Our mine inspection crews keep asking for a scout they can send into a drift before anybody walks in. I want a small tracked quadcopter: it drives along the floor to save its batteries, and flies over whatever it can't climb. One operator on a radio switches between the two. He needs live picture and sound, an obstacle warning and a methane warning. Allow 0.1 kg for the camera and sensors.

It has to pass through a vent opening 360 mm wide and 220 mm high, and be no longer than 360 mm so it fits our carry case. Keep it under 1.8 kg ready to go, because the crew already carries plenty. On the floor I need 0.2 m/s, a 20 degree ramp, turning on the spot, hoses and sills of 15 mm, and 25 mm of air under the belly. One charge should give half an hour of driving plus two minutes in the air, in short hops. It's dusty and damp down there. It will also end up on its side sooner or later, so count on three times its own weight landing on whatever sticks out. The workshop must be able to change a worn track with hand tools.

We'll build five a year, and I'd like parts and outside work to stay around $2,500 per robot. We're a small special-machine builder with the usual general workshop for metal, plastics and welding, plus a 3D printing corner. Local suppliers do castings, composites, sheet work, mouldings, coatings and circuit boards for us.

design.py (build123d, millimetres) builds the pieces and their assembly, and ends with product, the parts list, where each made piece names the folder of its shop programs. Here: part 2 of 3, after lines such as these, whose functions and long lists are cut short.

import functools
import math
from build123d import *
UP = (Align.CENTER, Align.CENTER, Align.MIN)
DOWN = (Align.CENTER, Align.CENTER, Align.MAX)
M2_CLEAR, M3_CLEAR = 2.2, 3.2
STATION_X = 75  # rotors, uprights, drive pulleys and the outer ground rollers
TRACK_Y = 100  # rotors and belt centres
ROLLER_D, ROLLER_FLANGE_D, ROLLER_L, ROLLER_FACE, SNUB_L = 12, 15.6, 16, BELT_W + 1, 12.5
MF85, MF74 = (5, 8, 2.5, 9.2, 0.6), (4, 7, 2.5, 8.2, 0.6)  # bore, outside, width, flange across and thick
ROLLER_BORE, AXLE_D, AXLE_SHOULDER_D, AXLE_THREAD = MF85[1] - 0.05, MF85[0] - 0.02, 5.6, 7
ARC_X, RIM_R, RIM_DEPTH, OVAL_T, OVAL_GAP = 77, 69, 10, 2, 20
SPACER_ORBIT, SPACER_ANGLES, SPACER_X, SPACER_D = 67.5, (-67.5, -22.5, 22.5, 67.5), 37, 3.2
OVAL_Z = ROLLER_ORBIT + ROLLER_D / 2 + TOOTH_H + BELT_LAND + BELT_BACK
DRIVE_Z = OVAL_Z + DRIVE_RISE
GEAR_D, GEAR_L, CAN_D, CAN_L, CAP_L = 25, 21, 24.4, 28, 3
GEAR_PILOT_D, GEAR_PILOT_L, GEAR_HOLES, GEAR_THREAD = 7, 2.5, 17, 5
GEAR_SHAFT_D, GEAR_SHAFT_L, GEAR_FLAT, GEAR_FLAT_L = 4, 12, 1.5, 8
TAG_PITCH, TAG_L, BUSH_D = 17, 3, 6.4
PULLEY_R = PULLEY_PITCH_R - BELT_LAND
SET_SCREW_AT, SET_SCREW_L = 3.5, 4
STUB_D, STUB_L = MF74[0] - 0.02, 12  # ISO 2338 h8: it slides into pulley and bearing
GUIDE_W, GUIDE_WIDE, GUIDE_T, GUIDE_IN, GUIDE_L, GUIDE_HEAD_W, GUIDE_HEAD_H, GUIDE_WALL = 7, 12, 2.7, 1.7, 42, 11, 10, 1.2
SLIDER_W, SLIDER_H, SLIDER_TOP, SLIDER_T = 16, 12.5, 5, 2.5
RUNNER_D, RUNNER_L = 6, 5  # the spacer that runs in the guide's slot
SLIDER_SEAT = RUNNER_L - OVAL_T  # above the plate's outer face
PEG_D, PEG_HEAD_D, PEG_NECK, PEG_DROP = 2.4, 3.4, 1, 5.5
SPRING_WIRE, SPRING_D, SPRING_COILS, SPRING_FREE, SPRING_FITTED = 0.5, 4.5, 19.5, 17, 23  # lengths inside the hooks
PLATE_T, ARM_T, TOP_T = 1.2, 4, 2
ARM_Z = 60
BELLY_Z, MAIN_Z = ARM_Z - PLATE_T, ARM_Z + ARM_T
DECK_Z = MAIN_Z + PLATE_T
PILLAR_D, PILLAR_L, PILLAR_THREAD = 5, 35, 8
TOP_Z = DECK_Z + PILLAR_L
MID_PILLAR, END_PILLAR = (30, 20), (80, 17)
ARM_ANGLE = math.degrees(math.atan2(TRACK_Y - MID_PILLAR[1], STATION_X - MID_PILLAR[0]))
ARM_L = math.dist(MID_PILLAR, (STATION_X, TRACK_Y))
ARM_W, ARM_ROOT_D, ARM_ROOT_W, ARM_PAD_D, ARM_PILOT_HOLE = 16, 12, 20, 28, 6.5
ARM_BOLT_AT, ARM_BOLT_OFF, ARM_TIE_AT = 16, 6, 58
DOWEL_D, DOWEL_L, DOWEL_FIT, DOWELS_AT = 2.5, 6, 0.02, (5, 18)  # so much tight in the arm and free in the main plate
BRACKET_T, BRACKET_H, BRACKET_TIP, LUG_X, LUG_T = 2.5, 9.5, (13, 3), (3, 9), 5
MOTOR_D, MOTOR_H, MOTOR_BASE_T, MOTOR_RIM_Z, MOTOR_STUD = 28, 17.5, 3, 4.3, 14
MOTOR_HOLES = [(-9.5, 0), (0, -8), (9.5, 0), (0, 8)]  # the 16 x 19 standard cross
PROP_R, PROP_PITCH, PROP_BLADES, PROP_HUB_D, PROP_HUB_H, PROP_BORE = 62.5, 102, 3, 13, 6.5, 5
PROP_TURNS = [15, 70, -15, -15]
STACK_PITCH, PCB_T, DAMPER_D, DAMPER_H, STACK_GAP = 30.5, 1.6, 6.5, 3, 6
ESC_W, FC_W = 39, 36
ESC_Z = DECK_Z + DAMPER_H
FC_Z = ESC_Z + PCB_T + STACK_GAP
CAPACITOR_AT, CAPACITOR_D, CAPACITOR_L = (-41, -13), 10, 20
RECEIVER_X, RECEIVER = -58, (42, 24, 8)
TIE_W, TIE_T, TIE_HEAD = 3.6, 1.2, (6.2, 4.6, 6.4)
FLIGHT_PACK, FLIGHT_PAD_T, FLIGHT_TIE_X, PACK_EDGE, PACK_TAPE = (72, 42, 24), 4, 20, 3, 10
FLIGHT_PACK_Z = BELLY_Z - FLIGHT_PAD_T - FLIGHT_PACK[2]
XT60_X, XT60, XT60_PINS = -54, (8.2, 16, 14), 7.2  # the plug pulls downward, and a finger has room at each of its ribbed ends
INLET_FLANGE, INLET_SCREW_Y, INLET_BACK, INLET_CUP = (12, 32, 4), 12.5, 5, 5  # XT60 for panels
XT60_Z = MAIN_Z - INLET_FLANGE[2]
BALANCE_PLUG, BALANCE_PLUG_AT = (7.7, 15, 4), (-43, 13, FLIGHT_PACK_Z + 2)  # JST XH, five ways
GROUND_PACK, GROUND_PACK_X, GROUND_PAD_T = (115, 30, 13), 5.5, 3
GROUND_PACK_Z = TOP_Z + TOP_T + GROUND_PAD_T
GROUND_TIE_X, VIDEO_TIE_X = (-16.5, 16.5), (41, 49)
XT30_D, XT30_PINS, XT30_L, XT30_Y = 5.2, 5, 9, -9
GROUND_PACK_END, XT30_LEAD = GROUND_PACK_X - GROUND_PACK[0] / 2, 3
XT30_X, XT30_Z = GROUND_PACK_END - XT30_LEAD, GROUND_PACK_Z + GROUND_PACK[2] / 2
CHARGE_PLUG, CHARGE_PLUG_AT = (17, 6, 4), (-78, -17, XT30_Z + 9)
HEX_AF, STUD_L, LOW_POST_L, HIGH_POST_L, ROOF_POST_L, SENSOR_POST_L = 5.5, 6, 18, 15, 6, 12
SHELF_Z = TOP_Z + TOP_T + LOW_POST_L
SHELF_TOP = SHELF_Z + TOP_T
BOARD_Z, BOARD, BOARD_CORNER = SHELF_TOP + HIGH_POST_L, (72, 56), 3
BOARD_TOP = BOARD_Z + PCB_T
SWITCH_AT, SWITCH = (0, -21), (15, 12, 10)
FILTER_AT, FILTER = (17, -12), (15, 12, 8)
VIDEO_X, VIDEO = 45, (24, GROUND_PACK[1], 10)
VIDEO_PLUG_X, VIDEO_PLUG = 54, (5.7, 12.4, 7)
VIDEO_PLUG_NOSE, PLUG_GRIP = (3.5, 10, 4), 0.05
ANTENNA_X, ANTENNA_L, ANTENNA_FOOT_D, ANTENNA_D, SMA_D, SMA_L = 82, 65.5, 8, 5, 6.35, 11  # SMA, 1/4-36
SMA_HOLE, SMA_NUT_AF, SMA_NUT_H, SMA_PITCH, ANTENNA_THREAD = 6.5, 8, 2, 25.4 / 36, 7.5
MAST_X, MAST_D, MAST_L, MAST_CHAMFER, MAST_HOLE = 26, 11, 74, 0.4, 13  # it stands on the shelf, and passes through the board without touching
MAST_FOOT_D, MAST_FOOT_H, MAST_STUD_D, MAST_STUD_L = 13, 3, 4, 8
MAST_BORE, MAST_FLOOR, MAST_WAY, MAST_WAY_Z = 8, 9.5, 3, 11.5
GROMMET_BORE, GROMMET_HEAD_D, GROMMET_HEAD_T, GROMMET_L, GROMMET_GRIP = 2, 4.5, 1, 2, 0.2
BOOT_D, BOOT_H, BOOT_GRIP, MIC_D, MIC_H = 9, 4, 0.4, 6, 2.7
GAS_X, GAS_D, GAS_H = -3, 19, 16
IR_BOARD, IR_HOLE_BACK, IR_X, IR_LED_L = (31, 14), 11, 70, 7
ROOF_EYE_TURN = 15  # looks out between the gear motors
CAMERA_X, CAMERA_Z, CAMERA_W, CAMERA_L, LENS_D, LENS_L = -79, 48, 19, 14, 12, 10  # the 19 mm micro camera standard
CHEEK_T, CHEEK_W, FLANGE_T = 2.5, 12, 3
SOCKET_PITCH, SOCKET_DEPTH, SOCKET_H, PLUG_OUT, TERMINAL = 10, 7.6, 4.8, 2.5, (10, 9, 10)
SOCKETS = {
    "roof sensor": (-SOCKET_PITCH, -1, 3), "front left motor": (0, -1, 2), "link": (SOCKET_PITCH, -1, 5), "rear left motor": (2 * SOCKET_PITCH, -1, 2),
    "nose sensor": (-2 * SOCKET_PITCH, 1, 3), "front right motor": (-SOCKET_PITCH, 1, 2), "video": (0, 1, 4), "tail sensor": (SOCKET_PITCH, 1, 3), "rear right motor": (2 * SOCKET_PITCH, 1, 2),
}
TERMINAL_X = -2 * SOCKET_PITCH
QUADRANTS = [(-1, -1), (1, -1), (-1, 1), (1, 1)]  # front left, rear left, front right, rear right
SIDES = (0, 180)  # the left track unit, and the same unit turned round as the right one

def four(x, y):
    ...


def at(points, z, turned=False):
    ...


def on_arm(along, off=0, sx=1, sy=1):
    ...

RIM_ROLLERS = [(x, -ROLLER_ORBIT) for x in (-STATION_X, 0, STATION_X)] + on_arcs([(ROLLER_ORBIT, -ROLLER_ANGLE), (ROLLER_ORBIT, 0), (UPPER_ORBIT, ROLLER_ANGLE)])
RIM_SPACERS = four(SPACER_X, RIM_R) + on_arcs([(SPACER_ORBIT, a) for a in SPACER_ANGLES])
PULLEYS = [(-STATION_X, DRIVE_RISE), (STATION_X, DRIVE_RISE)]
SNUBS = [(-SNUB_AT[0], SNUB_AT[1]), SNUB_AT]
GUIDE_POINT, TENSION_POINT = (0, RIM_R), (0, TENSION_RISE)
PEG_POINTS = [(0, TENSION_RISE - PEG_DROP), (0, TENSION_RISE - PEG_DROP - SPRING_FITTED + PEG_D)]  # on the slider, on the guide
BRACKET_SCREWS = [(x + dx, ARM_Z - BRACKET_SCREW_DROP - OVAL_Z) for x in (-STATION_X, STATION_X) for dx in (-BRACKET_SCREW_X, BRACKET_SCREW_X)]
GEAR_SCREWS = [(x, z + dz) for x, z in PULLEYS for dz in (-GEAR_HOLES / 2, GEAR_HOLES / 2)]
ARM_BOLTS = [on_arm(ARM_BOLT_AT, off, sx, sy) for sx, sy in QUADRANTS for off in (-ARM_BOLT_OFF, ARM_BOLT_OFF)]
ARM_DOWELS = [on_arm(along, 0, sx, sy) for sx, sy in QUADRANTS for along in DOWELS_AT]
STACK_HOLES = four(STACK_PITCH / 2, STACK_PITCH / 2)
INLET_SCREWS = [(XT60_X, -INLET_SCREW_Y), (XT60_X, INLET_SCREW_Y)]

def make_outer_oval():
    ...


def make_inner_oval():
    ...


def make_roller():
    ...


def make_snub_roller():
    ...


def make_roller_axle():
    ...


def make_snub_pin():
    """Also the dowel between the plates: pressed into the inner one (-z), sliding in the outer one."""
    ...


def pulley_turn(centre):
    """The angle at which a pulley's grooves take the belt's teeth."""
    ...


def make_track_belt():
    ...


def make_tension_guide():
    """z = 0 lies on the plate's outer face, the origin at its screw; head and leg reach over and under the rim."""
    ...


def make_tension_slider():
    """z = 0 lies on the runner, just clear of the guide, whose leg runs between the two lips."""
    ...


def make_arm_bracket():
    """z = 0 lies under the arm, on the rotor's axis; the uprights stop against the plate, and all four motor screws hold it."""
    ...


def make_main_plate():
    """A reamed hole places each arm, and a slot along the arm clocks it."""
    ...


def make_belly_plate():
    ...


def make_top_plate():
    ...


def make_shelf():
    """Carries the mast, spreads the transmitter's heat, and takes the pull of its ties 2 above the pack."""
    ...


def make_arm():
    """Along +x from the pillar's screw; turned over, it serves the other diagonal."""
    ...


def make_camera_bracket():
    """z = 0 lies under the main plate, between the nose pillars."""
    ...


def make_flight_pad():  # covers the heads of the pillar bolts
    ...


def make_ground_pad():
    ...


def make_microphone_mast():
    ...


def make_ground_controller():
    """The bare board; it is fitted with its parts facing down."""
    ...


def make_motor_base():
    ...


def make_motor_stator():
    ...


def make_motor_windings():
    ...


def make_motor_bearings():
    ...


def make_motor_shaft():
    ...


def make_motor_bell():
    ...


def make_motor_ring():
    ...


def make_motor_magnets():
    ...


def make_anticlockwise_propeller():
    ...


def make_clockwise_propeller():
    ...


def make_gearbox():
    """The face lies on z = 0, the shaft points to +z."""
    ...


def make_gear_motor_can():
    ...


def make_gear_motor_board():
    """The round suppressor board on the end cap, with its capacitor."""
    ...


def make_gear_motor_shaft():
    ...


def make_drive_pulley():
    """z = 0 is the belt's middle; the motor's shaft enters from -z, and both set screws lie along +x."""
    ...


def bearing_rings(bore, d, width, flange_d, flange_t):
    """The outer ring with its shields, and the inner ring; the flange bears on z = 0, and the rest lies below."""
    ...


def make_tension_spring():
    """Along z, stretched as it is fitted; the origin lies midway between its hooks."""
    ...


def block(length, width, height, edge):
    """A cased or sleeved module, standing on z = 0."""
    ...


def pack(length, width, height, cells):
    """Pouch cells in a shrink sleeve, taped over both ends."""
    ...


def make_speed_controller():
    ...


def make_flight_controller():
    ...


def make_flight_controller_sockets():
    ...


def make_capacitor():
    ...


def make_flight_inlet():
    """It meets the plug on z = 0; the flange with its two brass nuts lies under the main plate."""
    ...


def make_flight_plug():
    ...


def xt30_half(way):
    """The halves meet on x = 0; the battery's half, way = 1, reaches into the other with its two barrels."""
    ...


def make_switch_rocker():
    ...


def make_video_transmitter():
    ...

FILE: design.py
def make_video_plug():
    with BuildPart() as plug:
        Box(*VIDEO_PLUG, align=UP)
        fillet(plug.edges(), 0.4)
        Box(VIDEO_PLUG_NOSE[0] + PLUG_GRIP, *VIDEO_PLUG_NOSE[1:], align=DOWN)
    return plug.part


def make_antenna_socket():
    """z = 0 lies under the shelf."""
    with BuildPart() as socket:
        Box(7, 7, 7, align=DOWN)
        Cylinder(SMA_D / 2, SMA_L, align=UP)
        with Locations(Location((0, 0, -3.5), (90, 0, 0))):
            Cylinder(1.6, 8, align=UP)  # crimp sleeve
    return socket.part


def make_antenna():
    with BuildPart() as antenna:
        with BuildSketch(Plane.XZ) as profile:
            foot, whip = ANTENNA_FOOT_D / 2, ANTENNA_D / 2
            Polygon((SMA_D / 2, 0), (foot, 0), (foot, 10), (foot - 0.7, 11), (foot - 0.7, 28), (whip, 34), (whip, ANTENNA_L), (0, ANTENNA_L), (0, ANTENNA_THREAD), (SMA_D / 2, ANTENNA_THREAD), align=None)
            fillet(profile.vertices().group_by(Axis.Y)[-1].sort_by(Axis.X)[-1], whip - 0.3)
        revolve(axis=Axis.Z)
    return antenna.part


def make_camera():
    """The origin lies between its two side screws; it looks along -x."""
    with BuildPart() as camera:
        Box(CAMERA_L, CAMERA_W, CAMERA_W)
        fillet(camera.edges().filter_by(Axis.X), 2)
        with BuildSketch(Plane.YZ.offset(-CAMERA_L / 2)):
            Circle(LENS_D / 2)
        extrude(amount=-LENS_L / 2)
        with BuildSketch(Plane.YZ.offset(-CAMERA_L / 2 - LENS_L / 2)):
            Circle(LENS_D / 2 + 1)
        extrude(amount=-LENS_L / 2)
        with Locations((-CAMERA_L / 2 - LENS_L - 6, 0, 0)):
            Sphere(7.5, rotation=(0, 90, 0), mode=Mode.SUBTRACT)  # lens hood
        with Locations(*[Location((0, s * CAMERA_W / 2, 0), (90, 0, 0)) for s in (-1, 1)]):
            Cylinder(2 / 2, 2 * 3.5, mode=Mode.SUBTRACT)  # M2
    return camera.part


def make_infrared_board():
    """The origin lies under its screw hole; it looks along -x."""
    with BuildPart() as board:
        with Locations((IR_HOLE_BACK - IR_BOARD[0] / 2, 0)):
            Box(*IR_BOARD, PCB_T, align=UP)
        with Locations((-8, -3.2, PCB_T)):
            Box(6.5, 6.5, 4, align=UP)  # range trimmer
        with Locations((-8, 3.6, PCB_T)):
            Box(5, 4, 1.5, align=UP)  # comparator
        Hole(M3_CLEAR / 2)
    return board.part


def make_infrared_diodes():
    with BuildPart() as diodes:
        for y in (-3.4, 3.4):
            with BuildSketch(Plane.YZ.offset(IR_HOLE_BACK - IR_BOARD[0] + 2)):
                with Locations((y, PCB_T + 2.5)):
                    Circle(2.5)
            extrude(amount=-IR_LED_L - 2)
        fillet(diodes.edges().filter_by(GeomType.CIRCLE).group_by(Axis.X)[0], 2.3)
        with Locations((IR_HOLE_BACK - 1, 0, PCB_T)):
            Box(6, 7.6, 2.5, align=UP)  # header with its plug
    return diodes.part


def make_gas_sensor_base():
    with BuildPart() as base:
        Cylinder(GAS_D / 2, GAS_H / 2, align=UP)
        chamfer(base.edges().group_by(Axis.Z)[-1], 0.6)
    return base.part


def make_gas_sensor_mesh():
    with BuildPart() as mesh:
        with Locations((0, 0, GAS_H / 2)):
            Cone(GAS_D / 2 - 2, GAS_D / 2 - 3.5, GAS_H / 2, align=UP)
        fillet(mesh.edges().group_by(Axis.Z)[-1], 2.5)
    return mesh.part


def make_microphone():
    with BuildPart() as capsule:
        Cylinder(MIC_D / 2, MIC_H, align=UP)
        fillet(capsule.edges().group_by(Axis.Z)[-1], 0.25)
        with Locations((0, 0, MIC_H)):
            Cylinder(0.4, 1, mode=Mode.SUBTRACT)  # sound port
    return capsule.part


def socket_with_plug(ways):
    """JST PH, side entry. The mouth lies on y = 0 and faces +y."""
    with BuildPart() as socket:
        Box(2 * ways + 1.9, SOCKET_DEPTH, SOCKET_H, align=(Align.CENTER, Align.MAX, Align.MIN))
        with Locations((0, 0, 0.7)):
            Box(2 * ways + 1.8, PLUG_OUT, SOCKET_H - 1.2, align=(Align.CENTER, Align.MIN, Align.MIN))
        with Locations((0, 0, SOCKET_H)):
            Box(2 * ways - 2.6, 7, 1.2, mode=Mode.SUBTRACT)  # keyway
    return socket.part


def make_supply_terminal():
    with BuildPart() as terminal:
        Box(*TERMINAL, align=(Align.CENTER, Align.MAX, Align.MIN))
        chamfer(terminal.edges().filter_by(Axis.X).group_by(Axis.Z)[-1], 1.5)
        for x in (-TERMINAL[0] / 4, TERMINAL[0] / 4):
            with Locations((x, -TERMINAL[1] / 2, TERMINAL[2])):
                Cylinder(1.8, 4, mode=Mode.SUBTRACT)  # screw well
            with Locations((x, 0, 3.5)):
                Box(3, 4, 3, mode=Mode.SUBTRACT)  # wire entry
    return terminal.part


# ---------------------------------------------------------------- bought: fasteners

def sleeve(d, bore, length):
    with BuildPart() as part:
        Cylinder(d / 2, length, align=UP)
        Hole(bore / 2)
    return part.part


def make_microphone_boot():
    with BuildPart() as boot:
        Cylinder((BOOT_D + BOOT_GRIP) / 2, BOOT_H, align=UP)
        Hole(MIC_D / 2 - 1)
        with Locations((0, 0, BOOT_H)):
            Cylinder((MIC_D - BOOT_GRIP) / 2, MIC_H, align=DOWN, mode=Mode.SUBTRACT)
    return boot.part


def make_mast_grommet():
    with BuildPart() as grommet:
        Cylinder(GROMMET_HEAD_D / 2, GROMMET_HEAD_T, align=UP)
        Cylinder((MAST_WAY + GROMMET_GRIP) / 2, GROMMET_L, align=DOWN)
        Hole(GROMMET_BORE / 2)
    return grommet.part


def round_standoff(d, length, thread, depth):
    with BuildPart() as standoff:
        Cylinder(d / 2, length, align=UP)
        with Locations((0, 0, 0), (0, 0, length - depth)):
            Cylinder(thread / 2, depth, align=UP, mode=Mode.SUBTRACT)
    return standoff.part


def hexagon_post(length, stud):
    with BuildPart() as post:
        with BuildSketch():
            RegularPolygon(HEX_AF / 2, 6, major_radius=False)
        extrude(amount=length)
        with Locations((0, 0, length)):
            Cylinder(3 / 2, min(STUD_L, length - 1) if stud else length, align=DOWN, mode=Mode.SUBTRACT)
        if stud:
            Cylinder(3 / 2, STUD_L, align=DOWN)
    return post.part


def button_screw(length, flange=0):
    """ISO 7380 M3; with a flange, ISO 7380-2."""
    with BuildPart() as screw:
        with BuildSketch(Plane.XZ):
            with BuildLine():
                rim = [(3.45, 0), (3.45, 0.55), (2.6, 0.55)] if flange else [(2.85, 0), (2.85, 0.25)]
                Polyline((1.15, 1.65), (0, 1.65), (0, -length), (1.15, -length), (1.5, 0.35 - length), (1.5, 0), *rim)
                RadiusArc(rim[-1], (1.15, 1.65), -3.2)
            make_face()
        revolve(axis=Axis.Z)
        with BuildSketch(Plane.XY.offset(1.65)):
            RegularPolygon(1, 6, major_radius=False)
        extrude(amount=-1.1, mode=Mode.SUBTRACT)
    return screw.part


def pan_screw(length):
    """ISO 7045 M2."""
    with BuildPart() as screw:
        Cylinder(2, 1.6, align=UP)
        fillet(screw.edges().group_by(Axis.Z)[-1], 0.9)
        Cylinder(1, length, align=DOWN)
        with Locations((0, 0, 1.6)):
            Box(2, 0.5, 1.8, mode=Mode.SUBTRACT)
            Box(0.5, 2, 1.8, mode=Mode.SUBTRACT)
    return screw.part


def dowel_pin(d, length):
    """ISO 2338."""
    with BuildPart() as pin:
        Cylinder(d / 2, length, align=UP)
        chamfer(pin.edges().filter_by(GeomType.CIRCLE), d / 10)
    return pin.part


def make_mast_stud():
    """Self-clinching; its head lies flush in the shelf."""
    with BuildPart() as stud:
        Cylinder(MAST_STUD_D / 2, MAST_STUD_L, align=UP)
        chamfer(stud.edges().group_by(Axis.Z)[-1], 0.45)
    return stud.part


def make_set_screw():
    with BuildPart() as screw:
        Cylinder(3 / 2, SET_SCREW_L, align=DOWN)
        chamfer(screw.edges().group_by(Axis.Z)[0], 0.35)
        with BuildSketch():
            RegularPolygon(0.75, 6, major_radius=False)
        extrude(amount=-1.5, mode=Mode.SUBTRACT)
    return screw.part


def hexagon_nut(thread, flats, height, collar=0):
    with BuildPart() as nut:
        Cylinder(0.58 * flats, height, align=UP)
        chamfer(nut.edges().filter_by(GeomType.CIRCLE), 0.07 * flats)
        with BuildSketch():
            RegularPolygon(flats / 2, 6, major_radius=False)
        extrude(amount=height, mode=Mode.INTERSECT)
        if collar:  # holds the nylon ring
            Cylinder(0.47 * flats, height + collar, align=UP)
            fillet(nut.edges().group_by(Axis.Z)[-1], 0.1 * flats)
        Hole(thread / 2)
    return nut.part


def cable_tie(width, height, low_r, high_r, strap=TIE_W):
    """Drawn tight round a section that stands on z = 0; the strap's width lies along x, its head at +y."""
    with BuildPart() as tie:
        for grow, mode in ((TIE_T, Mode.ADD), (0, Mode.SUBTRACT)):
            with BuildSketch(Plane.YZ) as loop:
                with Locations((0, height / 2)):
                    Rectangle(width + 2 * grow, height + 2 * grow)
                for end, r in ((0, low_r + grow), (-1, high_r + grow)):
                    if r:
                        fillet(loop.vertices().group_by(Axis.Y)[end], r)
            extrude(amount=strap / 2, both=True, mode=mode)
        with Locations((0, width / 2, height * (0.6 if high_r else 0.4))):
            Box(strap + 2.4, TIE_HEAD[1], min(TIE_HEAD[2], 0.55 * height), align=(Align.CENTER, Align.MIN, Align.CENTER))
    return tie.part


# ---------------------------------------------------------------- places

def across(side, point, out=0):
    """A place on a track unit, so far outward of the belt's middle; z points outward."""
    return Rot(0, 0, side) * Pos(point[0], -TRACK_Y - out, OVAL_Z + point[1]) * Rot(90, 0, 0)


def on_track(points, out=0):
    return [across(side, p, out) for side in SIDES for p in points]


def on_both_faces(points, out):
    """On the outer and on the inner face, z pointing away from the belt: outer ones first, for each side."""
    return [across(side, p) * Rot(0, face, 0) * Pos(0, 0, out) for side in SIDES for face in (0, 180) for p in points]


def under_board(x, side):
    return Pos(x, side * BOARD[1] / 2, BOARD_Z) * Rot(0, 180, 0) * Rot(0, 0, 90 - 90 * side)


ROTORS = four(STATION_X, TRACK_Y)
ROTOR_HANDS = [-1, 1, 1, -1]
OUTER_FACE = OVAL_GAP / 2 + OVAL_T
ROLLERS = RIM_ROLLERS + [TENSION_POINT]
PHASE_D, PILLAR_TIE_Z = 1.6, DECK_Z + PILLAR_L / 2
LINK_D, CAMERA_LEAD_D, POST_TIE_Z = 1, 1.8, TOP_Z + TOP_T + LOW_POST_L / 2  # the link lies under the video ties, the camera's lead is tied to a low post
ROOF_EYE = Pos(-MID_PILLAR[0], -MID_PILLAR[1], BOARD_TOP + ROOF_POST_L) * Rot(0, 0, -ROOF_EYE_TURN)


# ---------------------------------------------------------------- wiring

def lead(d, colour, *corners):
    """A lead that runs along a polygon, with as wide an arc in each corner as its two legs allow."""
    corners = [Vector(p) for p in corners]
    legs = [q - p for p, q in zip(corners, corners[1:])]
    ways, room = [leg.normalized() for leg in legs], [leg.length / (2 if 0 < k < len(legs) - 1 else 1) for k, leg in enumerate(legs)]
    spots = [(corners[0], ways[0])]
    for k, corner in enumerate(corners[1:-1]):
        reach = min(room[k:k + 2])
        spots += [(corner - reach * ways[k], ways[k]), (corner + reach * ways[k + 1], ways[k + 1])]
    spots.append((corners[-1], ways[-1]))
    spots = [a for a, b in zip(spots, spots[1:]) if (b[0] - a[0]).length > 1] + spots[-1:]
    return {"d": d, "finish": f"{colour} rubber", "through": [["frame", [round(v, 2) for v in spot], [round(v, 3) for v in way]] for spot, way in spots]}


def into_socket(name, off=0, loop=11):
    """The last two corners of a lead that ends in a plug of the ground controller."""
    x, side, _ = SOCKETS[name]
    mouth, z = BOARD[1] / 2 + PLUG_OUT, BOARD_Z - SOCKET_H / 2
    return (x + off, side * (mouth + loop), z), (x + off, side * mouth, z)


def phase_leads():
    low, high = MAIN_Z + PHASE_D / 2 + 0.05, DECK_Z + 6
    for sx, sy in QUADRANTS:
        for k in (-1, 0, 1):
            off, pad = k * (PHASE_D + 0.1), 6 + 4 * k
            arm = lambda along, shift, z: (*on_arm(along, off + shift, sx, sy), z)
            yield lead(PHASE_D, "black", arm(ARM_L - 9, -2.4, low + 0.2), arm(ARM_L - 20, -3, low), arm(ARM_TIE_AT + 6, 0, low), arm(ARM_TIE_AT - 14, 0, low), arm(ARM_BOLT_AT + 14, 0, high), arm(ARM_BOLT_AT - 2, 0, high),
                       (sx * pad, sy * (31 - 1.7 * k), high), (sx * pad, sy * (ESC_W / 2 - 0.5), ESC_Z + PCB_T + 1.7))


def track_motor_leads():
    tag_y = TRACK_Y - OUTER_FACE - GEAR_L - CAN_L - CAP_L - TAG_L
    for (sx, sy), name in zip(QUADRANTS, ("front left motor", "rear left motor", "front right motor", "rear right motor")):
        for k, colour in ((1, "red"), (-1, "black")):
            x, z = SOCKETS[name][0], DRIVE_Z + k * TAG_PITCH / 2
            yield lead(1.3, colour, (sx * STATION_X, sy * tag_y, z), (sx * STATION_X, sy * (tag_y - 9), z), (sx * 52, sy * 33, DRIVE_Z + 5 + k), (sx * 30, sy * (43 + 0.8 * k), DRIVE_Z + 5 + k), (x + sx * 6, sy * (43 + 0.8 * k), BOARD_Z + 8 + k), *into_socket(name, k))


def flight_power_leads():
    for k, colour in ((1, "red"), (-1, "black")):
        pin, low, pad = k * XT60_PINS / 2, FLIGHT_PACK_Z + 3 - 1.8 * k, 5 * k
        corner, cup = 4.5 - FLIGHT_PACK[0] / 2, MAIN_Z + INLET_BACK + INLET_CUP - 2
        yield lead(3.4, colour, (corner, -FLIGHT_PACK[1] / 2, low + 3), (corner, -46, low + 2), (XT60_X, -46, low), (XT60_X, pin, low), (XT60_X, pin, XT60_Z - XT60[2]))
        yield lead(3.4, colour, (XT60_X + 2.2, pin, cup), (XT60_X + 14, pin, cup), (-ESC_W / 2 - 8, pad, ESC_Z + PCB_T + 2.8), (-ESC_W / 2, pad, ESC_Z + PCB_T + 2.8))
        x, y = CAPACITOR_AT
        top, end = DECK_Z + CAPACITOR_L, ESC_Z + PCB_T + 1
        yield lead(1, colour, (x, y + 2.5 * k, top), (x, y + 2.5 * k, top + 5), (x + 12, y + 2.5 * k, top + 5), (x + 13, pad - 2.5, end), (-ESC_W / 2, pad - 2.5, end))


def balance_lead():
    x, y, z = BALANCE_PLUG_AT
    return lead(3, "red", *[(end, y, z + BALANCE_PLUG[2] / 2) for end in (-FLIGHT_PACK[0] / 2, x + BALANCE_PLUG[0] / 2)])


def ground_power_leads():
    plug, shelf, entry = XT30_X - 2 * XT30_L, SHELF_TOP + 3, BOARD_Z - 3.5
    pole, switch, edge = TERMINAL[0] / 4, SWITCH_AT[0] - SWITCH[0] / 2, -BOARD[1] / 2
    inner, outer = SWITCH_AT[1] + 3, SWITCH_AT[1] - 3
    yield lead(2, "red", (plug, XT30_Y, XT30_Z + XT30_PINS / 2), (plug - 9, XT30_Y, XT30_Z + XT30_PINS / 2), (plug - 9, 2, shelf + 3), (-45, -4, shelf), (-18, inner, shelf - 0.5), (switch, inner, shelf))
    yield lead(2, "red", (switch, outer, shelf), (-15, outer, shelf - 1), (-10, -41, shelf - 8), (TERMINAL_X + pole, -46, entry), (TERMINAL_X + pole, edge + 2, entry))
    yield lead(2, "black", (plug, XT30_Y, XT30_Z - XT30_PINS / 2), (plug - 14, XT30_Y, XT30_Z - XT30_PINS / 2), (plug - 14, XT30_Y, shelf + 3), (-58, -14, shelf + 1), (-38, -42, shelf + 2), (TERMINAL_X - pole, -42, entry), (TERMINAL_X - pole, edge + 2, entry))
    x, y, z = CHARGE_PLUG_AT
    for k, colour in ((1, "red"), (-1, "black")):
        yield lead(2, colour, *[(end, XT30_Y, XT30_Z + k * XT30_PINS / 2) for end in (GROUND_PACK_END, XT30_X)])
        yield lead(1.4, colour, (GROUND_PACK_END, 4 + k, XT30_Z + 3), (GROUND_PACK_END - 8, 4 + k, XT30_Z + 3), (GROUND_PACK_END - 7, y + k * 1.25, z + 2), (x + CHARGE_PLUG[0] / 2, y + k * 1.25, z + 2))


def signal_leads():
    fc, esc, ir = FC_Z + PCB_T + 1.5, ESC_Z + PCB_T + 1.5, DECK_Z + SENSOR_POST_L + PCB_T + 1.25
    tail, pillar_x, pillar_y = IR_HOLE_BACK + 2, END_PILLAR[0] - PILLAR_D / 2 - 1, END_PILLAR[1]
    roof = [tuple((ROOF_EYE * Pos(x, 0, PCB_T + 1.25)).position) for x in (tail, tail + 8)]
    shelf, video = SHELF_TOP + 4, VIDEO_X - VIDEO[0] / 2
    flank, post_x, post_y = -(VIDEO[1] + LINK_D) / 2, -MID_PILLAR[0], MID_PILLAR[1] + (HEX_AF + CAMERA_LEAD_D) / 2
    yield lead(1, "white", (ESC_W / 2, 1, esc), (26, 1, esc), (26, 1, fc), (FC_W / 2, 1, fc))
    yield lead(1.4, "black", (-FC_W / 2, 5, fc), (-27, 5, fc), (-27, 5, TOP_Z - 4), (RECEIVER_X + RECEIVER[0] / 2, 5, TOP_Z - 4))
    for k, colour in ((-1, "black"), (0, "red"), (1, "yellow")):
        y, z = -7.5 + 1.2 * k, shelf + 1.2 * k
        yield lead(LINK_D, colour, (FC_W / 2, y, fc), (27, y, fc), (33, y - 3, DECK_Z + 3), (pillar_x, 1.1 * k - pillar_y, DECK_Z + 3), (pillar_x, 1.1 * k - pillar_y, PILLAR_TIE_Z + 6), (74 + 1.2 * k, -25, TOP_Z - 4),
                   (69 + 1.2 * k, -24, SHELF_TOP + 1.2 * k), (61, flank, z), (43, flank, z), (35, flank, z), (35, -33 + k, z), (28, -36 + k, BOARD_Z + 6 + 1.2 * k), (SOCKETS["link"][0] + 2 * k, -38 + k, BOARD_Z + 7 + 1.2 * k), *into_socket("link", 2 * k, 8))
    yield lead(1.6, "black", (tail - IR_X, 0, ir), (-49, 0, ir), (-49, 28, ir + 2), (-44, 30, XT30_Z + 2), (SOCKETS["nose sensor"][0] - 4, 42, shelf - 4), *into_socket("nose sensor"))
    yield lead(1.6, "black", (IR_X - tail, 0, ir), (49, 0, ir), (49, 28, ir + 2), (44, 30, XT30_Z + 2), (SOCKETS["tail sensor"][0] + 4, 42, shelf - 4), *into_socket("tail sensor"))
    yield lead(1.6, "black", *roof, (SOCKETS["roof sensor"][0], -41, roof[0][2]), *into_socket("roof sensor"))
    for k, colour in ((1, "red"), (-1, "black")):
        feed = FILTER_AT[0] - 4 - k
        yield lead(1.2, colour, (feed, FILTER_AT[1] + FILTER[1] / 2, shelf), (feed, 12, shelf - 1), (3 - k, 41, shelf - 2), *into_socket("video", -2 - k))
        yield lead(1.2, colour, (FILTER_AT[0] + FILTER[0] / 2, FILTER_AT[1] + k, shelf), (video, FILTER_AT[1] + k, shelf))
        x, way = MAST_X + k * 0.45, SHELF_TOP + MAST_WAY_Z
        yield lead(0.8, colour, (x, -1.5, SHELF_TOP + MAST_L - MIC_H), (x, -1.5, way), (x, 11 - k * 0.45, way), (MAST_X + 1, 11 - k * 0.45, shelf), (video, 11 - k * 0.45, shelf))
    yield lead(1, "yellow", (video, 13.5, shelf - 2), (20, 13.5, shelf - 2), (7, 41, shelf - 2), *into_socket("video", 1))
    plug = SHELF_TOP + VIDEO[2] + VIDEO_PLUG[2]
    yield lead(CAMERA_LEAD_D, "black", (CAMERA_X + CAMERA_L / 2, 4, CAMERA_Z - 4), (-65, 4, CAMERA_Z - 4), (-70, 25, CAMERA_Z - 4), (-74, 25, DECK_Z + 4), (-pillar_x, pillar_y, PILLAR_TIE_Z - 6), (-pillar_x, pillar_y, PILLAR_TIE_Z + 6),
               (-69, 24, TOP_Z - 4), (-52, 24, POST_TIE_Z - 7), (post_x, post_y, POST_TIE_Z - 7), (post_x, post_y, POST_TIE_Z + 6), (-16, 25, POST_TIE_Z + 6), (VIDEO_PLUG_X, 25, POST_TIE_Z + 6),
               (VIDEO_PLUG_X, 24, plug + 8), (VIDEO_PLUG_X, 3, plug + 8), (VIDEO_PLUG_X, 3, plug))
    yield lead(1.4, "black", (VIDEO_X + VIDEO[0] / 2, -10, shelf), (68, -10, shelf), (72, -22, shelf - 2), (ANTENNA_X, -22, SHELF_Z - 3.5), (ANTENNA_X, -8, SHELF_Z - 3.5))


if __name__ == "__main__":
    outer_oval, inner_oval, belt = make_outer_oval(), make_inner_oval(), make_track_belt()
    roller, snub_roller, axle, snub_pin, pulley = make_roller(), make_snub_roller(), make_roller_axle(), make_snub_pin(), make_drive_pulley()
    guide, slider, spring, bracket, arm = make_tension_guide(), make_tension_slider(), make_tension_spring(), make_arm_bracket(), make_arm()
    gearbox, gear_can, gear_board, gear_shaft, set_screw = make_gearbox(), make_gear_motor_can(), make_gear_motor_board(), make_gear_motor_shaft(), make_set_screw()
    (outer_ring, inner_ring), (roller_outer_ring, roller_inner_ring) = bearing_rings(*MF74), bearing_rings(*MF85)
    base, stator, windings, bearings = make_motor_base(), make_motor_stator(), make_motor_windings(), make_motor_bearings()
    shaft, bell, ring, magnets = make_motor_shaft(), make_motor_bell(), make_motor_ring(), make_motor_magnets()
    props = {1: make_anticlockwise_propeller(), -1: make_clockwise_propeller()}
    m3 = {length: button_screw(length) for length in (5, 6, 10, 12, 20)}
    flanged_screw, m2_screw, m3_nut, m5_nut = button_screw(6, flange=1), pan_screw(6), hexagon_nut(3, 5.5, 2.4, 1.6), hexagon_nut(5, 8, 4.7, 1.5)
    rim_spacer, pillar = round_standoff(SPACER_D, OVAL_GAP, 2, 6), round_standoff(PILLAR_D, PILLAR_L, 3, PILLAR_THREAD)
    low_post, high_post, sensor_post = hexagon_post(LOW_POST_L, True), hexagon_post(HIGH_POST_L, True), hexagon_post(SENSOR_POST_L, False)
    runner, stub, dowel = sleeve(RUNNER_D, M3_CLEAR, RUNNER_L), dowel_pin(STUB_D, STUB_L), dowel_pin(DOWEL_D, DOWEL_L)
    damper, stack_spacer = sleeve(DAMPER_D, 3, DAMPER_H), sleeve(6, M3_CLEAR, STACK_GAP)
    ir_board, ir_diodes = make_infrared_board(), make_infrared_diodes()
    sockets = {ways: socket_with_plug(ways) for ways in (2, 3, 4, 5)}
    flight_tie = cable_tie(FLIGHT_PACK[1], ARM_Z - FLIGHT_PACK_Z, PACK_EDGE, 0)
    ground_tie = cable_tie(GROUND_PACK[1], GROUND_PACK_Z + GROUND_PACK[2] - TOP_Z, 0, PACK_EDGE)
    video_tie = cable_tie(VIDEO[1] + LINK_D, SHELF_TOP + VIDEO[2] - TOP_Z, 0, PACK_EDGE)
    pillar_tie = cable_tie(PILLAR_D, PILLAR_D + 2, PILLAR_D / 2 - 0.1, 0.5)
    post_tie = cable_tie(HEX_AF / math.cos(math.radians(30)), HEX_AF + CAMERA_LEAD_D, 1.5, 3)
    arm_tie = cable_tie(ARM_W, ARM_T + PHASE_D + 0.2, 0, PHASE_D)

    drives = [across(side, p) * Rot(0, 0, pulley_turn(p)) for side in SIDES for p in PULLEYS]
    motors = at(ROTORS, MAIN_Z)
    prop_seats = [Pos(x, y, MAIN_Z + MOTOR_H) * Rot(0, 0, turn + 60) for (x, y), turn in zip(ROTORS, PROP_TURNS)]
    arms = [Pos(0, 0, ARM_Z + ARM_T / 2) * Rot(180 * (sy < 0), 180 * (sx < 0), 0) * Pos(*MID_PILLAR, -ARM_T / 2) * Rot(0, 0, ARM_ANGLE) for sx, sy in QUADRANTS]
    arm_ties = [Pos(*on_arm(ARM_TIE_AT, 0, sx, sy), ARM_Z) * Rot(0, 0, sx * sy * ARM_ANGLE + 180 * (sy < 0)) for sx, sy in QUADRANTS]
    eyes = [Pos(-IR_X, 0, DECK_Z + SENSOR_POST_L), Pos(IR_X, 0, DECK_Z + SENSOR_POST_L) * Rot(0, 0, 180), ROOF_EYE]
    mid_pillars, end_pillars, sensor_posts = four(*MID_PILLAR), four(*END_PILLAR), [(-IR_X, 0), (IR_X, 0)]
    mast_top = Pos(MAST_X, 0, SHELF_TOP + MAST_L)
    wheels = [(p, ROLLER_L) for p in on_track(ROLLERS)] + [(p, SNUB_L) for p in on_track(SNUBS)]

    roller_seats = [p * Rot(0, face, 0) * Pos(0, 0, length / 2) for p, length in wheels for face in (0, 180)]
    pulley_seats = [p * Pos(0, 0, OVAL_GAP / 2) * Rot(0, 180, 0) for p in drives]
    spring_places = [p * Rot(-90, 0, 0) * Rot(0, 0, 90) for p in on_both_faces([(0, (PEG_POINTS[0][1] + PEG_POINTS[1][1]) / 2)], OUTER_FACE + SLIDER_SEAT + SLIDER_T + PEG_NECK / 2)]

    assembly = Compound(children=[
        Pos(0, 0, MAIN_Z) * make_main_plate(),  # Main plate-1
        Pos(0, 0, BELLY_Z) * make_belly_plate(),  # Belly plate-1
        Pos(0, 0, TOP_Z) * make_top_plate(),  # Top plate-1
        Pos(0, 0, SHELF_Z) * make_shelf(),  # Shelf-1
        *[p * arm for p in arms],  # Arm
        *[p * dowel for p in at(ARM_DOWELS, ARM_Z + (ARM_T - DOWEL_L) / 2)],  # Arm dowel
        *[p * m3[12] for p in at(ARM_BOLTS, BELLY_Z, True)],  # Arm bolt
        *[p * m3_nut for p in at(ARM_BOLTS, DECK_Z)],  # Arm nut
        *[p * pillar for p in at(mid_pillars + end_pillars, DECK_Z)],  # Red pillar
        *[p * m3[12] for p in at(mid_pillars, BELLY_Z, True)],  # Pillar bolt
        *[p * m3[10] for p in at(end_pillars[::2], MAIN_Z - FLANGE_T, True)],  # Nose screw
        *[p * m3[6] for p in at(end_pillars[1::2] + sensor_posts, MAIN_Z, True) + at(end_pillars, TOP_Z + TOP_T)],  # Frame screw
        *[p * low_post for p in at(mid_pillars, TOP_Z + TOP_T)],  # Low post
        *[p * high_post for p in at(mid_pillars, SHELF_TOP)],  # High post

        *[p * base for p in motors],  # Motor base
        *[p * stator for p in motors],  # Motor stator
        *[p * windings for p in motors],  # Motor windings
        *[p * bearings for p in motors],  # Motor bearings
        *[p * shaft for p in motors],  # Motor shaft
        *[p * bell for p in motors],  # Motor bell
        *[p * ring for p in motors],  # Motor ring
        *[p * magnets for p in motors],  # Motor magnets
        *[p * props[-1] for p in prop_seats[::3]],  # Clockwise propeller
        *[p * props[1] for p in prop_seats[1:3]],  # Anticlockwise propeller
        *[p * Pos(0, 0, PROP_HUB_H) * m5_nut for p in prop_seats],  # Propeller nut
        *[p * q * m3[10] for p in at(ROTORS, ARM_Z) for q in at(MOTOR_HOLES, -BRACKET_T, True)],  # Motor screw
        *[p * bracket for p in at(ROTORS, ARM_Z)],  # Arm bracket
        *[p * m3[6] for p in on_both_faces(BRACKET_SCREWS, OUTER_FACE)],  # Bracket screw
        *[p * arm_tie for p in arm_ties],  # Arm tie

        *[p * outer_oval for p in on_track([(0, 0)], OVAL_GAP / 2)],  # Outer oval
        *[p * inner_oval for p in on_track([(0, 0)], -OUTER_FACE)],  # Inner oval
        *[p * belt for p in on_track([(0, 0)])],  # Track belt
        *[p * rim_spacer for p in on_track(RIM_SPACERS, -OVAL_GAP / 2)],  # Rim spacer
        *[p * m2_screw for p in on_both_faces(RIM_SPACERS, OUTER_FACE)],  # Spacer screw
        *[p * roller for p in on_track(ROLLERS)],  # Roller
        *[p * snub_roller for p in on_track(SNUBS)],  # Snub roller
        *[p * roller_outer_ring for p in roller_seats],  # Roller bearing outer ring
        *[p * roller_inner_ring for p in roller_seats],  # Roller bearing inner ring
        *[p * axle for p in on_track(ROLLERS) + on_track([GUIDE_POINT])],  # Roller axle
        *[p * flanged_screw for p in on_both_faces(RIM_ROLLERS, OUTER_FACE)],  # Axle screw
        *[p * snub_pin for p in on_track(SNUBS)],  # Snub pin
        *[p * gearbox for p in on_track(PULLEYS, -OUTER_FACE)],  # Gearbox
        *[p * gear_can for p in on_track(PULLEYS, -OUTER_FACE)],  # Gear motor can
        *[p * gear_board for p in on_track(PULLEYS, -OUTER_FACE)],  # Gear motor board
        *[p * Pos(0, 0, -OUTER_FACE) * gear_shaft for p in drives],  # Gear motor shaft
        *[p * m3[6] for p in on_track(GEAR_SCREWS, -OVAL_GAP / 2)],  # Gearbox screw
        *[p * pulley for p in drives],  # Drive pulley
        *[p * stub for p in drives],  # Pulley pin
        *[p * Pos(tip + SET_SCREW_L, 0, z) * Rot(0, 90, 0) * set_screw for p in drives for tip, z in ((GEAR_FLAT, -SET_SCREW_AT), (STUB_D / 2, SET_SCREW_AT))],  # Set screw
        *[p * outer_ring for p in pulley_seats],  # Bearing outer ring
        *[p * inner_ring for p in pulley_seats],  # Bearing inner ring
        *[p * guide for p in on_both_faces([GUIDE_POINT], OUTER_FACE)],  # Tension guide
        *[p * m3[10] for p in on_both_faces([GUIDE_POINT], OUTER_FACE + GUIDE_T)],  # Guide screw
        *[p * runner for p in on_both_faces([TENSION_POINT], OVAL_GAP / 2)],  # Tension runner
        *[p * slider for p in on_both_faces([TENSION_POINT], OUTER_FACE + SLIDER_SEAT)],  # Tension slider
        *[p * m3[12] for p in on_both_faces([TENSION_POINT], OUTER_FACE + SLIDER_SEAT + SLIDER_T)],  # Tension screw
        *[p * spring for p in spring_places],  # Tension spring

        *[p * m3[20] for p in at(STACK_HOLES, MAIN_Z, True)],  # Stack screw
        *[p * damper for p in at(STACK_HOLES, DECK_Z)],  # Damper
        Pos(0, 0, ESC_Z) * make_speed_controller(),  # Speed controller-1
        *[p * stack_spacer for p in at(STACK_HOLES, ESC_Z + PCB_T)],  # Stack spacer
        Pos(0, 0, FC_Z) * make_flight_controller(),  # Flight controller-1
        Pos(0, 0, FC_Z) * make_flight_controller_sockets(),  # Flight controller sockets-1
        *[p * m3_nut for p in at(STACK_HOLES, FC_Z + PCB_T)],  # Stack nut
        *[Rot(0, 0, side) * Pos(-END_PILLAR[0] - PILLAR_D / 2, END_PILLAR[1], PILLAR_TIE_Z) * Rot(0, 90, 0) * pillar_tie for side in SIDES],  # Pillar tie
        Pos(-MID_PILLAR[0], MID_PILLAR[1] - HEX_AF / 2, POST_TIE_Z) * Rot(0, -90, 0) * Rot(-90, 0, 0) * post_tie,  # Post tie-1
        Pos(*CAPACITOR_AT, DECK_Z) * make_capacitor(),  # Capacitor-1
        Pos(RECEIVER_X, 0, TOP_Z - RECEIVER[2]) * block(*RECEIVER, 1),  # Receiver-1
        Pos(0, 0, BELLY_Z - FLIGHT_PAD_T) * make_flight_pad(),  # Flight pad-1
        Pos(0, 0, FLIGHT_PACK_Z) * pack(*FLIGHT_PACK, 4),  # Flight battery-1
        *[Pos(x, 0, FLIGHT_PACK_Z) * flight_tie for x in (-FLIGHT_TIE_X, FLIGHT_TIE_X)],  # Flight tie
        Pos(*BALANCE_PLUG_AT) * block(*BALANCE_PLUG, 0.5),  # Balance plug-1
        Pos(XT60_X, 0, XT60_Z) * make_flight_inlet(),  # Flight inlet-1
        *[p * m3[5] for p in at(INLET_SCREWS, DECK_Z)],  # Inlet screw
        Pos(XT60_X, 0, XT60_Z) * make_flight_plug(),  # Flight plug-1

        Pos(GROUND_PACK_X, 0, TOP_Z + TOP_T) * make_ground_pad(),  # Ground pad-1
        Pos(GROUND_PACK_X, 0, GROUND_PACK_Z) * pack(*GROUND_PACK, 3),  # Ground battery-1
        Pos(XT30_X - XT30_L, XT30_Y, XT30_Z) * xt30_half(1),  # Ground battery socket-1
        Pos(XT30_X - XT30_L, XT30_Y, XT30_Z) * xt30_half(-1),  # Ground plug-1
        Pos(*CHARGE_PLUG_AT) * block(*CHARGE_PLUG, 0.5),  # Charge plug-1
        *[Pos(x, 0, TOP_Z) * ground_tie for x in GROUND_TIE_X],  # Ground tie
        *[Pos(x, -LINK_D / 2, TOP_Z) * video_tie for x in VIDEO_TIE_X],  # Video tie
        Pos(*SWITCH_AT, SHELF_TOP) * block(*SWITCH, 0.6),  # Switch body-1
        Pos(SWITCH_AT[0], SWITCH_AT[1] - SWITCH[1] / 2, SHELF_TOP) * make_switch_rocker(),  # Switch rocker-1
        Pos(*FILTER_AT, SHELF_TOP) * block(*FILTER, 2),  # Video filter-1
        Pos(VIDEO_X, 0, SHELF_TOP) * make_video_transmitter(),  # Video transmitter-1
        Pos(VIDEO_PLUG_X, 0, SHELF_TOP + VIDEO[2]) * make_video_plug(),  # Video plug-1
        Pos(ANTENNA_X, 0, SHELF_Z) * make_antenna_socket(),  # Antenna socket-1
        Pos(ANTENNA_X, 0, SHELF_TOP) * hexagon_nut(SMA_D, SMA_NUT_AF, SMA_NUT_H),  # Antenna nut-1
        Pos(ANTENNA_X, 0, SHELF_TOP + SMA_NUT_H) * make_antenna(),  # Antenna-1

        Pos(0, 0, BOARD_TOP) * Rot(180, 0, 0) * make_ground_controller(),  # Ground controller-1
        *[under_board(x, side) * sockets[2] for x, side, ways in SOCKETS.values() if ways == 2],  # Two-way socket
        *[under_board(x, side) * sockets[3] for x, side, ways in SOCKETS.values() if ways == 3],  # Three-way socket
        *[under_board(x, side) * sockets[4] for x, side, ways in SOCKETS.values() if ways == 4],  # Four-way socket
        *[under_board(x, side) * sockets[5] for x, side, ways in SOCKETS.values() if ways == 5],  # Five-way socket
        under_board(TERMINAL_X, -1) * make_supply_terminal(),  # Supply terminal-1
        Pos(GAS_X, 0, BOARD_TOP) * make_gas_sensor_base(),  # Gas sensor base-1
        Pos(GAS_X, 0, BOARD_TOP) * make_gas_sensor_mesh(),  # Gas sensor mesh-1
        Pos(MAST_X, 0, SHELF_TOP) * make_microphone_mast(),  # Microphone mast-1
        Pos(MAST_X, 0, SHELF_Z) * make_mast_stud(),  # Mast stud-1
        Pos(MAST_X, MAST_D / 2, SHELF_TOP + MAST_WAY_Z) * Rot(-90, 0, 0) * make_mast_grommet(),  # Mast grommet-1
        mast_top * Pos(0, 0, -BOOT_H) * make_microphone_boot(),  # Microphone boot-1
        mast_top * Pos(0, 0, -MIC_H) * make_microphone(),  # Microphone-1
        *[p * m3[6] for p in at(mid_pillars[1:], BOARD_TOP)],  # Board screw
        Pos(*mid_pillars[0], BOARD_TOP) * hexagon_post(ROOF_POST_L, True),  # Roof post-1
        *[p * sensor_post for p in at(sensor_posts, DECK_Z)],  # Sensor post
        *[p * ir_board for p in eyes],  # Infrared board
        *[p * ir_diodes for p in eyes],  # Infrared diodes
        *[p * Pos(0, 0, PCB_T) * m3[6] for p in eyes],  # Sensor screw
        Pos(-END_PILLAR[0], 0, MAIN_Z) * make_camera_bracket(),  # Camera bracket-1
        Pos(CAMERA_X, 0, CAMERA_Z) * make_camera(),  # Camera-1
        *[Pos(CAMERA_X, 0, CAMERA_Z) * Rot(turn, 0, 0) * Pos(0, 0, CAMERA_W / 2 + CHEEK_T) * pan_screw(5) for turn in (90, -90)],  # Camera screw
    ])

    # ------------------------------------------------------------ product

    def made(folder, material, finish, **more):
        return {"folder": folder, "material": material, "finish": finish, **more}

    def bought(name, material, finish, grams, *threads, **more):
        return {"bought": name, "material": material, "finish": finish, "grams": grams, **({"threads": list(threads)} if threads else {}), **more}

    def thread(male, d, start, end, x=0, y=0, pitch=None):
        return {"male": male, "d": d, "pitch": pitch or {2: 0.4, 3: 0.5, 4: 0.7, 5: 0.8}[d], "from": [x, y, start], "to": [x, y, end]}

    def post(length, grams):
        return bought(f"brass circuit board pillar M3, {length} long, with a stud of 6", "brass", "brass", grams, thread(True, 3, 0, -STUD_L), thread(False, 3, length, length - min(STUD_L, length - 1)))

    def tie(length, grams, kind=""):
        return bought(f"{kind}cable tie 3.6 x {length}, nylon, 180 N", "pa66", "black plastic", grams, flexible=True)

    def copies(name, *numbers):
        """copies("Pin", 3) gives Pin-1 to Pin-3; copies("Pin", 4, 6) gives Pin-4 to Pin-6."""
        first, last = numbers if len(numbers) == 2 else (1, *numbers)
        return [f"{name}-{k}" for k in range(first, last + 1)]

    def batch(name, size, index):
        return copies(name, size * index + 1, size * (index + 1))

    def put(names, way=None, travel=30):
        return {"put": [names] if isinstance(names, str) else names, **({"from": list(way), "travel": travel} if way else {})}

    def tied(names):
        return {"put": names, "in_place": "tied"}

    OUTRUNNER = "brushless outrunner motor 2205, 2300 KV, shaft 5, 16.8 V 27 A"
    GEAR_MOTOR = "gear motor JGA25-370, 12 V, 280 rpm, 0.04 N m, 1.3 A stall"
    BEARING, ROLLER_BEARING = "flanged ball bearing MF74ZZ, 4 x 7 x 2.5", "flanged ball bearing MF85ZZ, 5 x 8 x 2.5"
    GROUND_BATTERY = "lithium polymer battery pack 3S 11.1 V 1100 mAh, with protection board and thermistor"
    INFRARED = "infrared obstacle sensor module FC-51, 5 V 0.1 W"
    FLIGHT_CONTROLLER = "flight controller board F4 with gyroscope and accelerometer, 30.5 mm, 5 V 1 W"
    ROTOR_NAMES = ["front left rotor", "rear left rotor", "front right rotor", "rear right rotor"]
    PULLEY_NAMES = ["front left pulley", "rear left pulley", "rear right pulley", "front right pulley"]
    SIDE_NAMES, PER_SIDE = ("left", "right"), len(ROLLERS)
    TENSIONERS = [f"{side} tensioner" for side in SIDE_NAMES]
    WHEELS = [  # joint, side, roller, axle, and whether it runs on the belt's back
        *[(f"{SIDE_NAMES[k // PER_SIDE]} roller {k % PER_SIDE + 1}", k // PER_SIDE, f"Roller-{k + 1}", f"Roller axle-{k + 1}", ROLLERS[k % PER_SIDE] == TENSION_POINT) for k in range(2 * PER_SIDE)],
        *[(f"{SIDE_NAMES[k // 2]} snub roller {k % 2 + 1}", k // 2, f"Snub roller-{k + 1}", f"Snub pin-{k + 1}", True) for k in range(4)]]
    TENSION_WHEELS = [PER_SIDE - 1, 2 * PER_SIDE - 1]
    PROPELLERS = ["Clockwise propeller-1", "Anticlockwise propeller-1", "Anticlockwise propeller-2", "Clockwise propeller-2"]
    FIXED_PARTS, TURNING_PARTS = ("Motor base", "Motor stator", "Motor windings", "Motor bearings"), ("Motor shaft", "Motor bell", "Motor ring", "Motor magnets")
    BOARD_SOCKETS = copies("Two-way socket", 4) + copies("Three-way socket", 3) + ["Four-way socket-1", "Five-way socket-1", "Supply terminal-1"]
    ABOVE, BELOW = (0, 0, 1), (0, 0, -1)

    def rings(k, face):
        return [f"Roller bearing {ring} ring-{2 * k + face + 1}" for ring in ("outer", "inner")]

    def track_steps(s):
        out, inward = (0, 2 * s - 1, 0), (0, 1 - 2 * s, 0)
        pair, own = (2 * s + 1, 2 * s + 2), [(k, wheel) for k, wheel in enumerate(WHEELS) if wheel[1] == s]
        groups = [{"group": name, "steps": [put(roller), put(rings(k, 1), inward, 10), put(axle, out), put(rings(k, 0), out, 10)]} for k, (name, _, roller, axle, _) in own]
        units, steps = [f"@{wheel[0]}" for _, wheel in own], [put(f"Inner oval-{s + 1}")]
        for k in pair:
            way = [round(v, 4) for v in (drives[k - 1] * Pos(1, 0, 0)).position - drives[k - 1].position]
            steps += [put([f"{part}-{k}" for part in ("Gearbox", "Gear motor can", "Gear motor board", "Gear motor shaft")], inward), put(batch("Gearbox screw", 2, k - 1), out),
                      put(f"Drive pulley-{k}", out), put(f"Pulley pin-{k}", out), put(batch("Set screw", 2, k - 1), way, 15), put([f"Bearing outer ring-{k}", f"Bearing inner ring-{k}"], out)]
        steps += [put(batch("Rim spacer", 12, s), out), put(batch("Spacer screw", 12, 2 * s + 1), inward), *[put(unit, out) for unit in units[:9]], put(batch("Axle screw", 9, 2 * s + 1), inward),
                  put(f"Roller axle-{2 * PER_SIDE + s + 1}", out), put(f"Tension guide-{pair[1]}", inward), put(f"Guide screw-{pair[1]}", inward),
                  put(units[9], out), put(f"Tension runner-{pair[1]}", inward), put(f"Tension slider-{pair[1]}", inward), put(f"Tension screw-{pair[1]}", inward),
                  {"put": [f"Track belt-{s + 1}"], "in_place": "threaded"}, *[put(unit, out) for unit in units[10:]], put(f"Outer oval-{s + 1}", out),
                  put(batch("Spacer screw", 12, 2 * s), out), put(batch("Axle screw", 9, 2 * s), out),
                  *[put(f"{part}-{pair[0]}", out) for part in ("Tension guide", "Guide screw", "Tension runner", "Tension slider", "Tension screw", "Tension spring")], put(f"Tension spring-{pair[1]}", inward)]
        name = f"{SIDE_NAMES[s]} track"
        return [*groups, {"group": name, "steps": steps}, {"put": [f"@{name}"], "path": [[0, 0, -12], [0, 130 * out[1], 0]]},
                put(batch("Bracket screw", 4, 2 * s), out), put(batch("Bracket screw", 4, 2 * s + 1), inward, 20)]

    def rotor_steps(k):
        return [put([f"{part}-{k + 1}" for part in FIXED_PARTS + TURNING_PARTS], ABOVE), put(f"Arm bracket-{k + 1}", BELOW), put(batch("Motor screw", 4, k), BELOW)]

    def arm_steps(k):
        return [{"group": f"arm {k + 1}", "steps": [put(f"Arm-{k + 1}"), put(batch("Arm dowel", 2, k), ABOVE, 10)]}, put(f"@arm {k + 1}", BELOW)]

    product = {
        "name": "Tracked quadcopter for mine inspection",
        "yearly": 5,
        "pieces": {
            "Main plate": made("main_plate", "aluminium 6061-T6", "black anodised"),
            "Belly plate": made("belly_plate", "aluminium 6061-T6", "black anodised"),
            "Top plate": made("top_plate", "phenolic laminate", "black plastic"),
            "Shelf": made("shelf", "aluminium 6061-T6", "black anodised"),
            "Arm": made("arm", "aluminium 7075-T6", "black anodised"),
            "Outer oval": made("outer_oval", "aluminium 6061-T6", "#a59f99 anodised aluminium"),
            "Inner oval": made("inner_oval", "aluminium 6061-T6", "#a59f99 anodised aluminium"),
            "Roller": made("roller", "acetal (POM)", "white plastic"),
            "Snub roller": made("snub_roller", "acetal (POM)", "black plastic"),
            "Roller axle": made("roller_axle", "aluminium 7075-T6", "grey anodised", threads=[thread(False, 3, s * OVAL_GAP / 2, s * (OVAL_GAP / 2 - AXLE_THREAD)) for s in (-1, 1)]),
            "Snub pin": made("snub_pin", "aluminium 7075-T6", "grey anodised"),
            "Tension guide": made("tension_guide", "PA12", "white plastic"),
            "Tension slider": made("tension_slider", "PA12", "white plastic"),
            "Arm bracket": made("arm_bracket", "aluminium 6061-T6", "#c9c7c3 anodised aluminium"),
            "Camera bracket": made("camera_bracket", "PA12", "black plastic"),
            "Microphone mast": made("microphone_mast", "aluminium 6061-T6", "black anodised"),
            "Flight pad": made("flight_pad", "foam", "black foam"),
            "Ground pad": made("ground_pad", "foam", "light grey foam"),
            "Ground controller": made("ground_controller", "FR4", "black"),

            "Motor base": bought(OUTRUNNER, "aluminium 7075", "#8a2a9c paint", 4, *[thread(False, 3, 0, MOTOR_BASE_T, x, y) for x, y in MOTOR_HOLES]),
            "Motor stator": bought(OUTRUNNER, "silicon steel", "dark grey paint", 6.5),
            "Motor windings": bought(OUTRUNNER, "copper", "copper", 4.5),
            "Motor bearings": bought(OUTRUNNER, "bearing steel", "steel", 1.5),
            "Motor shaft": bought(OUTRUNNER, "steel", "blackened steel", 3, thread(True, 5, MOTOR_H, MOTOR_H + MOTOR_STUD)),
            "Motor bell": bought(OUTRUNNER, "aluminium 7075", "#8a2a9c paint", 2.3),
            "Motor ring": bought(OUTRUNNER, "steel", "black paint", 4.7),
            "Motor magnets": bought(OUTRUNNER, "neodymium", "nickel", 3.5),
            "Clockwise propeller": bought("propeller 5 x 4 inch, three blades, clockwise", "PC", "#f2455c plastic", 4),
            "Anticlockwise propeller": bought("propeller 5 x 4 inch, three blades, anticlockwise", "PC", "#f2455c plastic", 4),
            "Gearbox": bought(GEAR_MOTOR, "steel", "steel", 33, *[thread(False, 3, 0, -GEAR_THREAD, 0, s * GEAR_HOLES / 2) for s in (-1, 1)]),
            "Gear motor can": bought(GEAR_MOTOR, "steel", "zinc steel", 46.5),
            "Gear motor board": bought(GEAR_MOTOR, "FR4", "#3f9a86 plastic", 0.5),
            "Gear motor shaft": bought(GEAR_MOTOR, "steel", "steel", 2),
            "Drive pulley": bought("timing pulley HTD 3M, 20 teeth, 12 mm belt, bore 4, flanged, without hub", "aluminium 6061", "black anodised", 9,
                                   *[{"male": False, "d": 3, "pitch": 0.5, "from": [PULLEY_R, 0, z], "to": [GEAR_FLAT, 0, z]} for z in (-SET_SCREW_AT, SET_SCREW_AT)]),
            "Pulley pin": bought("parallel pin ISO 2338, 4 h8 x 12", "steel", "blackened steel", 1.16),
            "Bearing outer ring": bought(BEARING, "bearing steel", "steel", 0.25),
            "Bearing inner ring": bought(BEARING, "bearing steel", "steel", 0.1),
            "Roller bearing outer ring": bought(ROLLER_BEARING, "bearing steel", "steel", 0.29),
            "Roller bearing inner ring": bought(ROLLER_BEARING, "bearing steel", "steel", 0.12),
            "Track belt": bought("timing belt round-tooth 3 mm, 12 wide, endless, 822 long, 274 teeth", "rubber", "black rubber", 22, flexible=True),
            "Tension spring": bought(f"extension spring, wire {SPRING_WIRE}, outside {SPRING_D}, free length {SPRING_FREE}, 0.45 N/mm, initial tension 0.9 N, with hooks", "stainless spring steel 301", "stainless steel", 0.42, flexible=True),
            "Tension runner": bought("aluminium round spacer M3 x 5, plain, outside 6", "aluminium 6061", "aluminium", 0.27),

            "Speed controller": bought("four-in-one brushless speed controller board, 16.8 V 4 x 30 A, with current limit and low-voltage protection, 30.5 mm", "FR4", "black plastic", 12),
            "Flight controller": bought(FLIGHT_CONTROLLER, "FR4", "black plastic", 6),
            "Flight controller sockets": bought(FLIGHT_CONTROLLER, "PA6", "#d9d2bd plastic", 1),
            "Capacitor": bought("electrolytic capacitor 1000 uF 25 V, low ESR, 10 x 20", "aluminium", "black plastic", 2.6),
            "Receiver": bought("radio receiver 2.4 GHz, 8 channels, with telemetry, built-in aerial, 5 V 0.3 W", "ABS", "black plastic", 8),
            "Flight battery": bought("lithium polymer battery pack 4S 14.8 V 1300 mAh 75C", "lithium polymer", "#c9c8c4 plastic", 152),
            "Balance plug": bought("JST XH plug, 5 ways", "PA6", "white plastic", 0.4),
            "Flight inlet": bought("XT60 panel connector, pin half, with two brass M3 nuts, 60 A, 120 A in bursts", "PA6", "black plastic", 5, *[thread(False, 3, INLET_FLANGE[2], 0, 0, y) for _, y in INLET_SCREWS]),
            "Flight plug": bought("XT60 connector, barrel half, sheathed, 60 A, 120 A in bursts", "PA6", "black plastic", 3.8),
            "Ground battery": bought(GROUND_BATTERY, "lithium polymer", "#c9bfc0 plastic", 85),
            "Ground battery socket": bought("XT30 socket, 15 A", "PA6", "#e0b820 plastic", 1),
            "Ground plug": bought("XT30 plug, sleeved, 15 A", "PA6", "black plastic", 1),
            "Charge plug": bought("JST RCY plug, 3 A", "PA6", "#e8403c plastic", 0.5),
            "Switch body": bought("miniature rocker switch 15 x 10, 1-pole, 6 A", "PA6", "#d81f30 plastic", 1.8),
            "Switch rocker": bought("miniature rocker switch 15 x 10, 1-pole, 6 A", "PA6", "#d81f30 plastic", 0.2),
            "Video filter": bought("LC supply filter module in a shrink sleeve, 12 V 1 A", "FR4", "#5a1520 plastic", 3),
            "Video transmitter": bought("HD video transmitter module 5.8 GHz with audio and on-screen data inputs, 12 V 3 W", "aluminium", "black paint", 11),
            "Video plug": bought("keyed plug of the camera lead, 4 ways", "PA6", "#ece6c8 plastic", 0.5),
            "Antenna socket": bought("SMA bulkhead socket, right angle", "brass", "gold", 3, thread(True, SMA_D, 0, SMA_L, pitch=SMA_PITCH)),
            "Antenna nut": bought("panel nut for SMA, 1/4-36, 8 across flats", "brass", "gold", 0.4, thread(False, SMA_D, 0, SMA_NUT_H, pitch=SMA_PITCH)),
            "Antenna": bought("whip antenna 5.8 GHz, SMA", "TPE", "black plastic", 5, thread(False, SMA_D, 0, ANTENNA_THREAD, pitch=SMA_PITCH)),
            "Camera": bought("HD micro camera, 19 mm, with brass M2 bushes, 5 V 1 W", "ABS", "black plastic", 8, *[{"male": False, "d": 2, "pitch": 0.4, "from": [0, s * CAMERA_W / 2, 0], "to": [0, s * (CAMERA_W / 2 - 3.5), 0]} for s in (-1, 1)]),
            "Infrared board": bought(INFRARED, "FR4", "#2a5fa8 plastic", 2),
            "Infrared diodes": bought(INFRARED, "epoxy", "#30343c plastic", 0.8),
            "Gas sensor base": bought("methane sensor MQ-4, 5 V 0.8 W", "bakelite", "#ddd8c4 plastic", 2.5),
            "Gas sensor mesh": bought("methane sensor MQ-4, 5 V 0.8 W", "stainless steel", "stainless steel", 1.5),
            "Microphone": bought("electret sound pickup 6027, 2 V", "aluminium", "black", 0.2),
            "Microphone boot": bought("rubber boot for a 6 mm microphone capsule", "silicone", "black rubber", 0.15),
            "Mast grommet": bought("push-in rubber grommet for a 3 mm hole, bore 2", "silicone", "black rubber", 0.03),
            "Two-way socket": bought("JST PH side-entry socket with its plug, 2 ways", "PA6", "#ece6d8 plastic", 0.3),
            "Three-way socket": bought("JST PH side-entry socket with its plug, 3 ways", "PA6", "#ece6d8 plastic", 0.4),
            "Four-way socket": bought("JST PH side-entry socket with its plug, 4 ways", "PA6", "#ece6d8 plastic", 0.5),
            "Five-way socket": bought("JST PH side-entry socket with its plug, 5 ways", "PA6", "#ece6d8 plastic", 0.6),
            "Supply terminal": bought("terminal block, 2 ways, 5 mm, 16 A", "PA6", "#7cc47c plastic", 2),
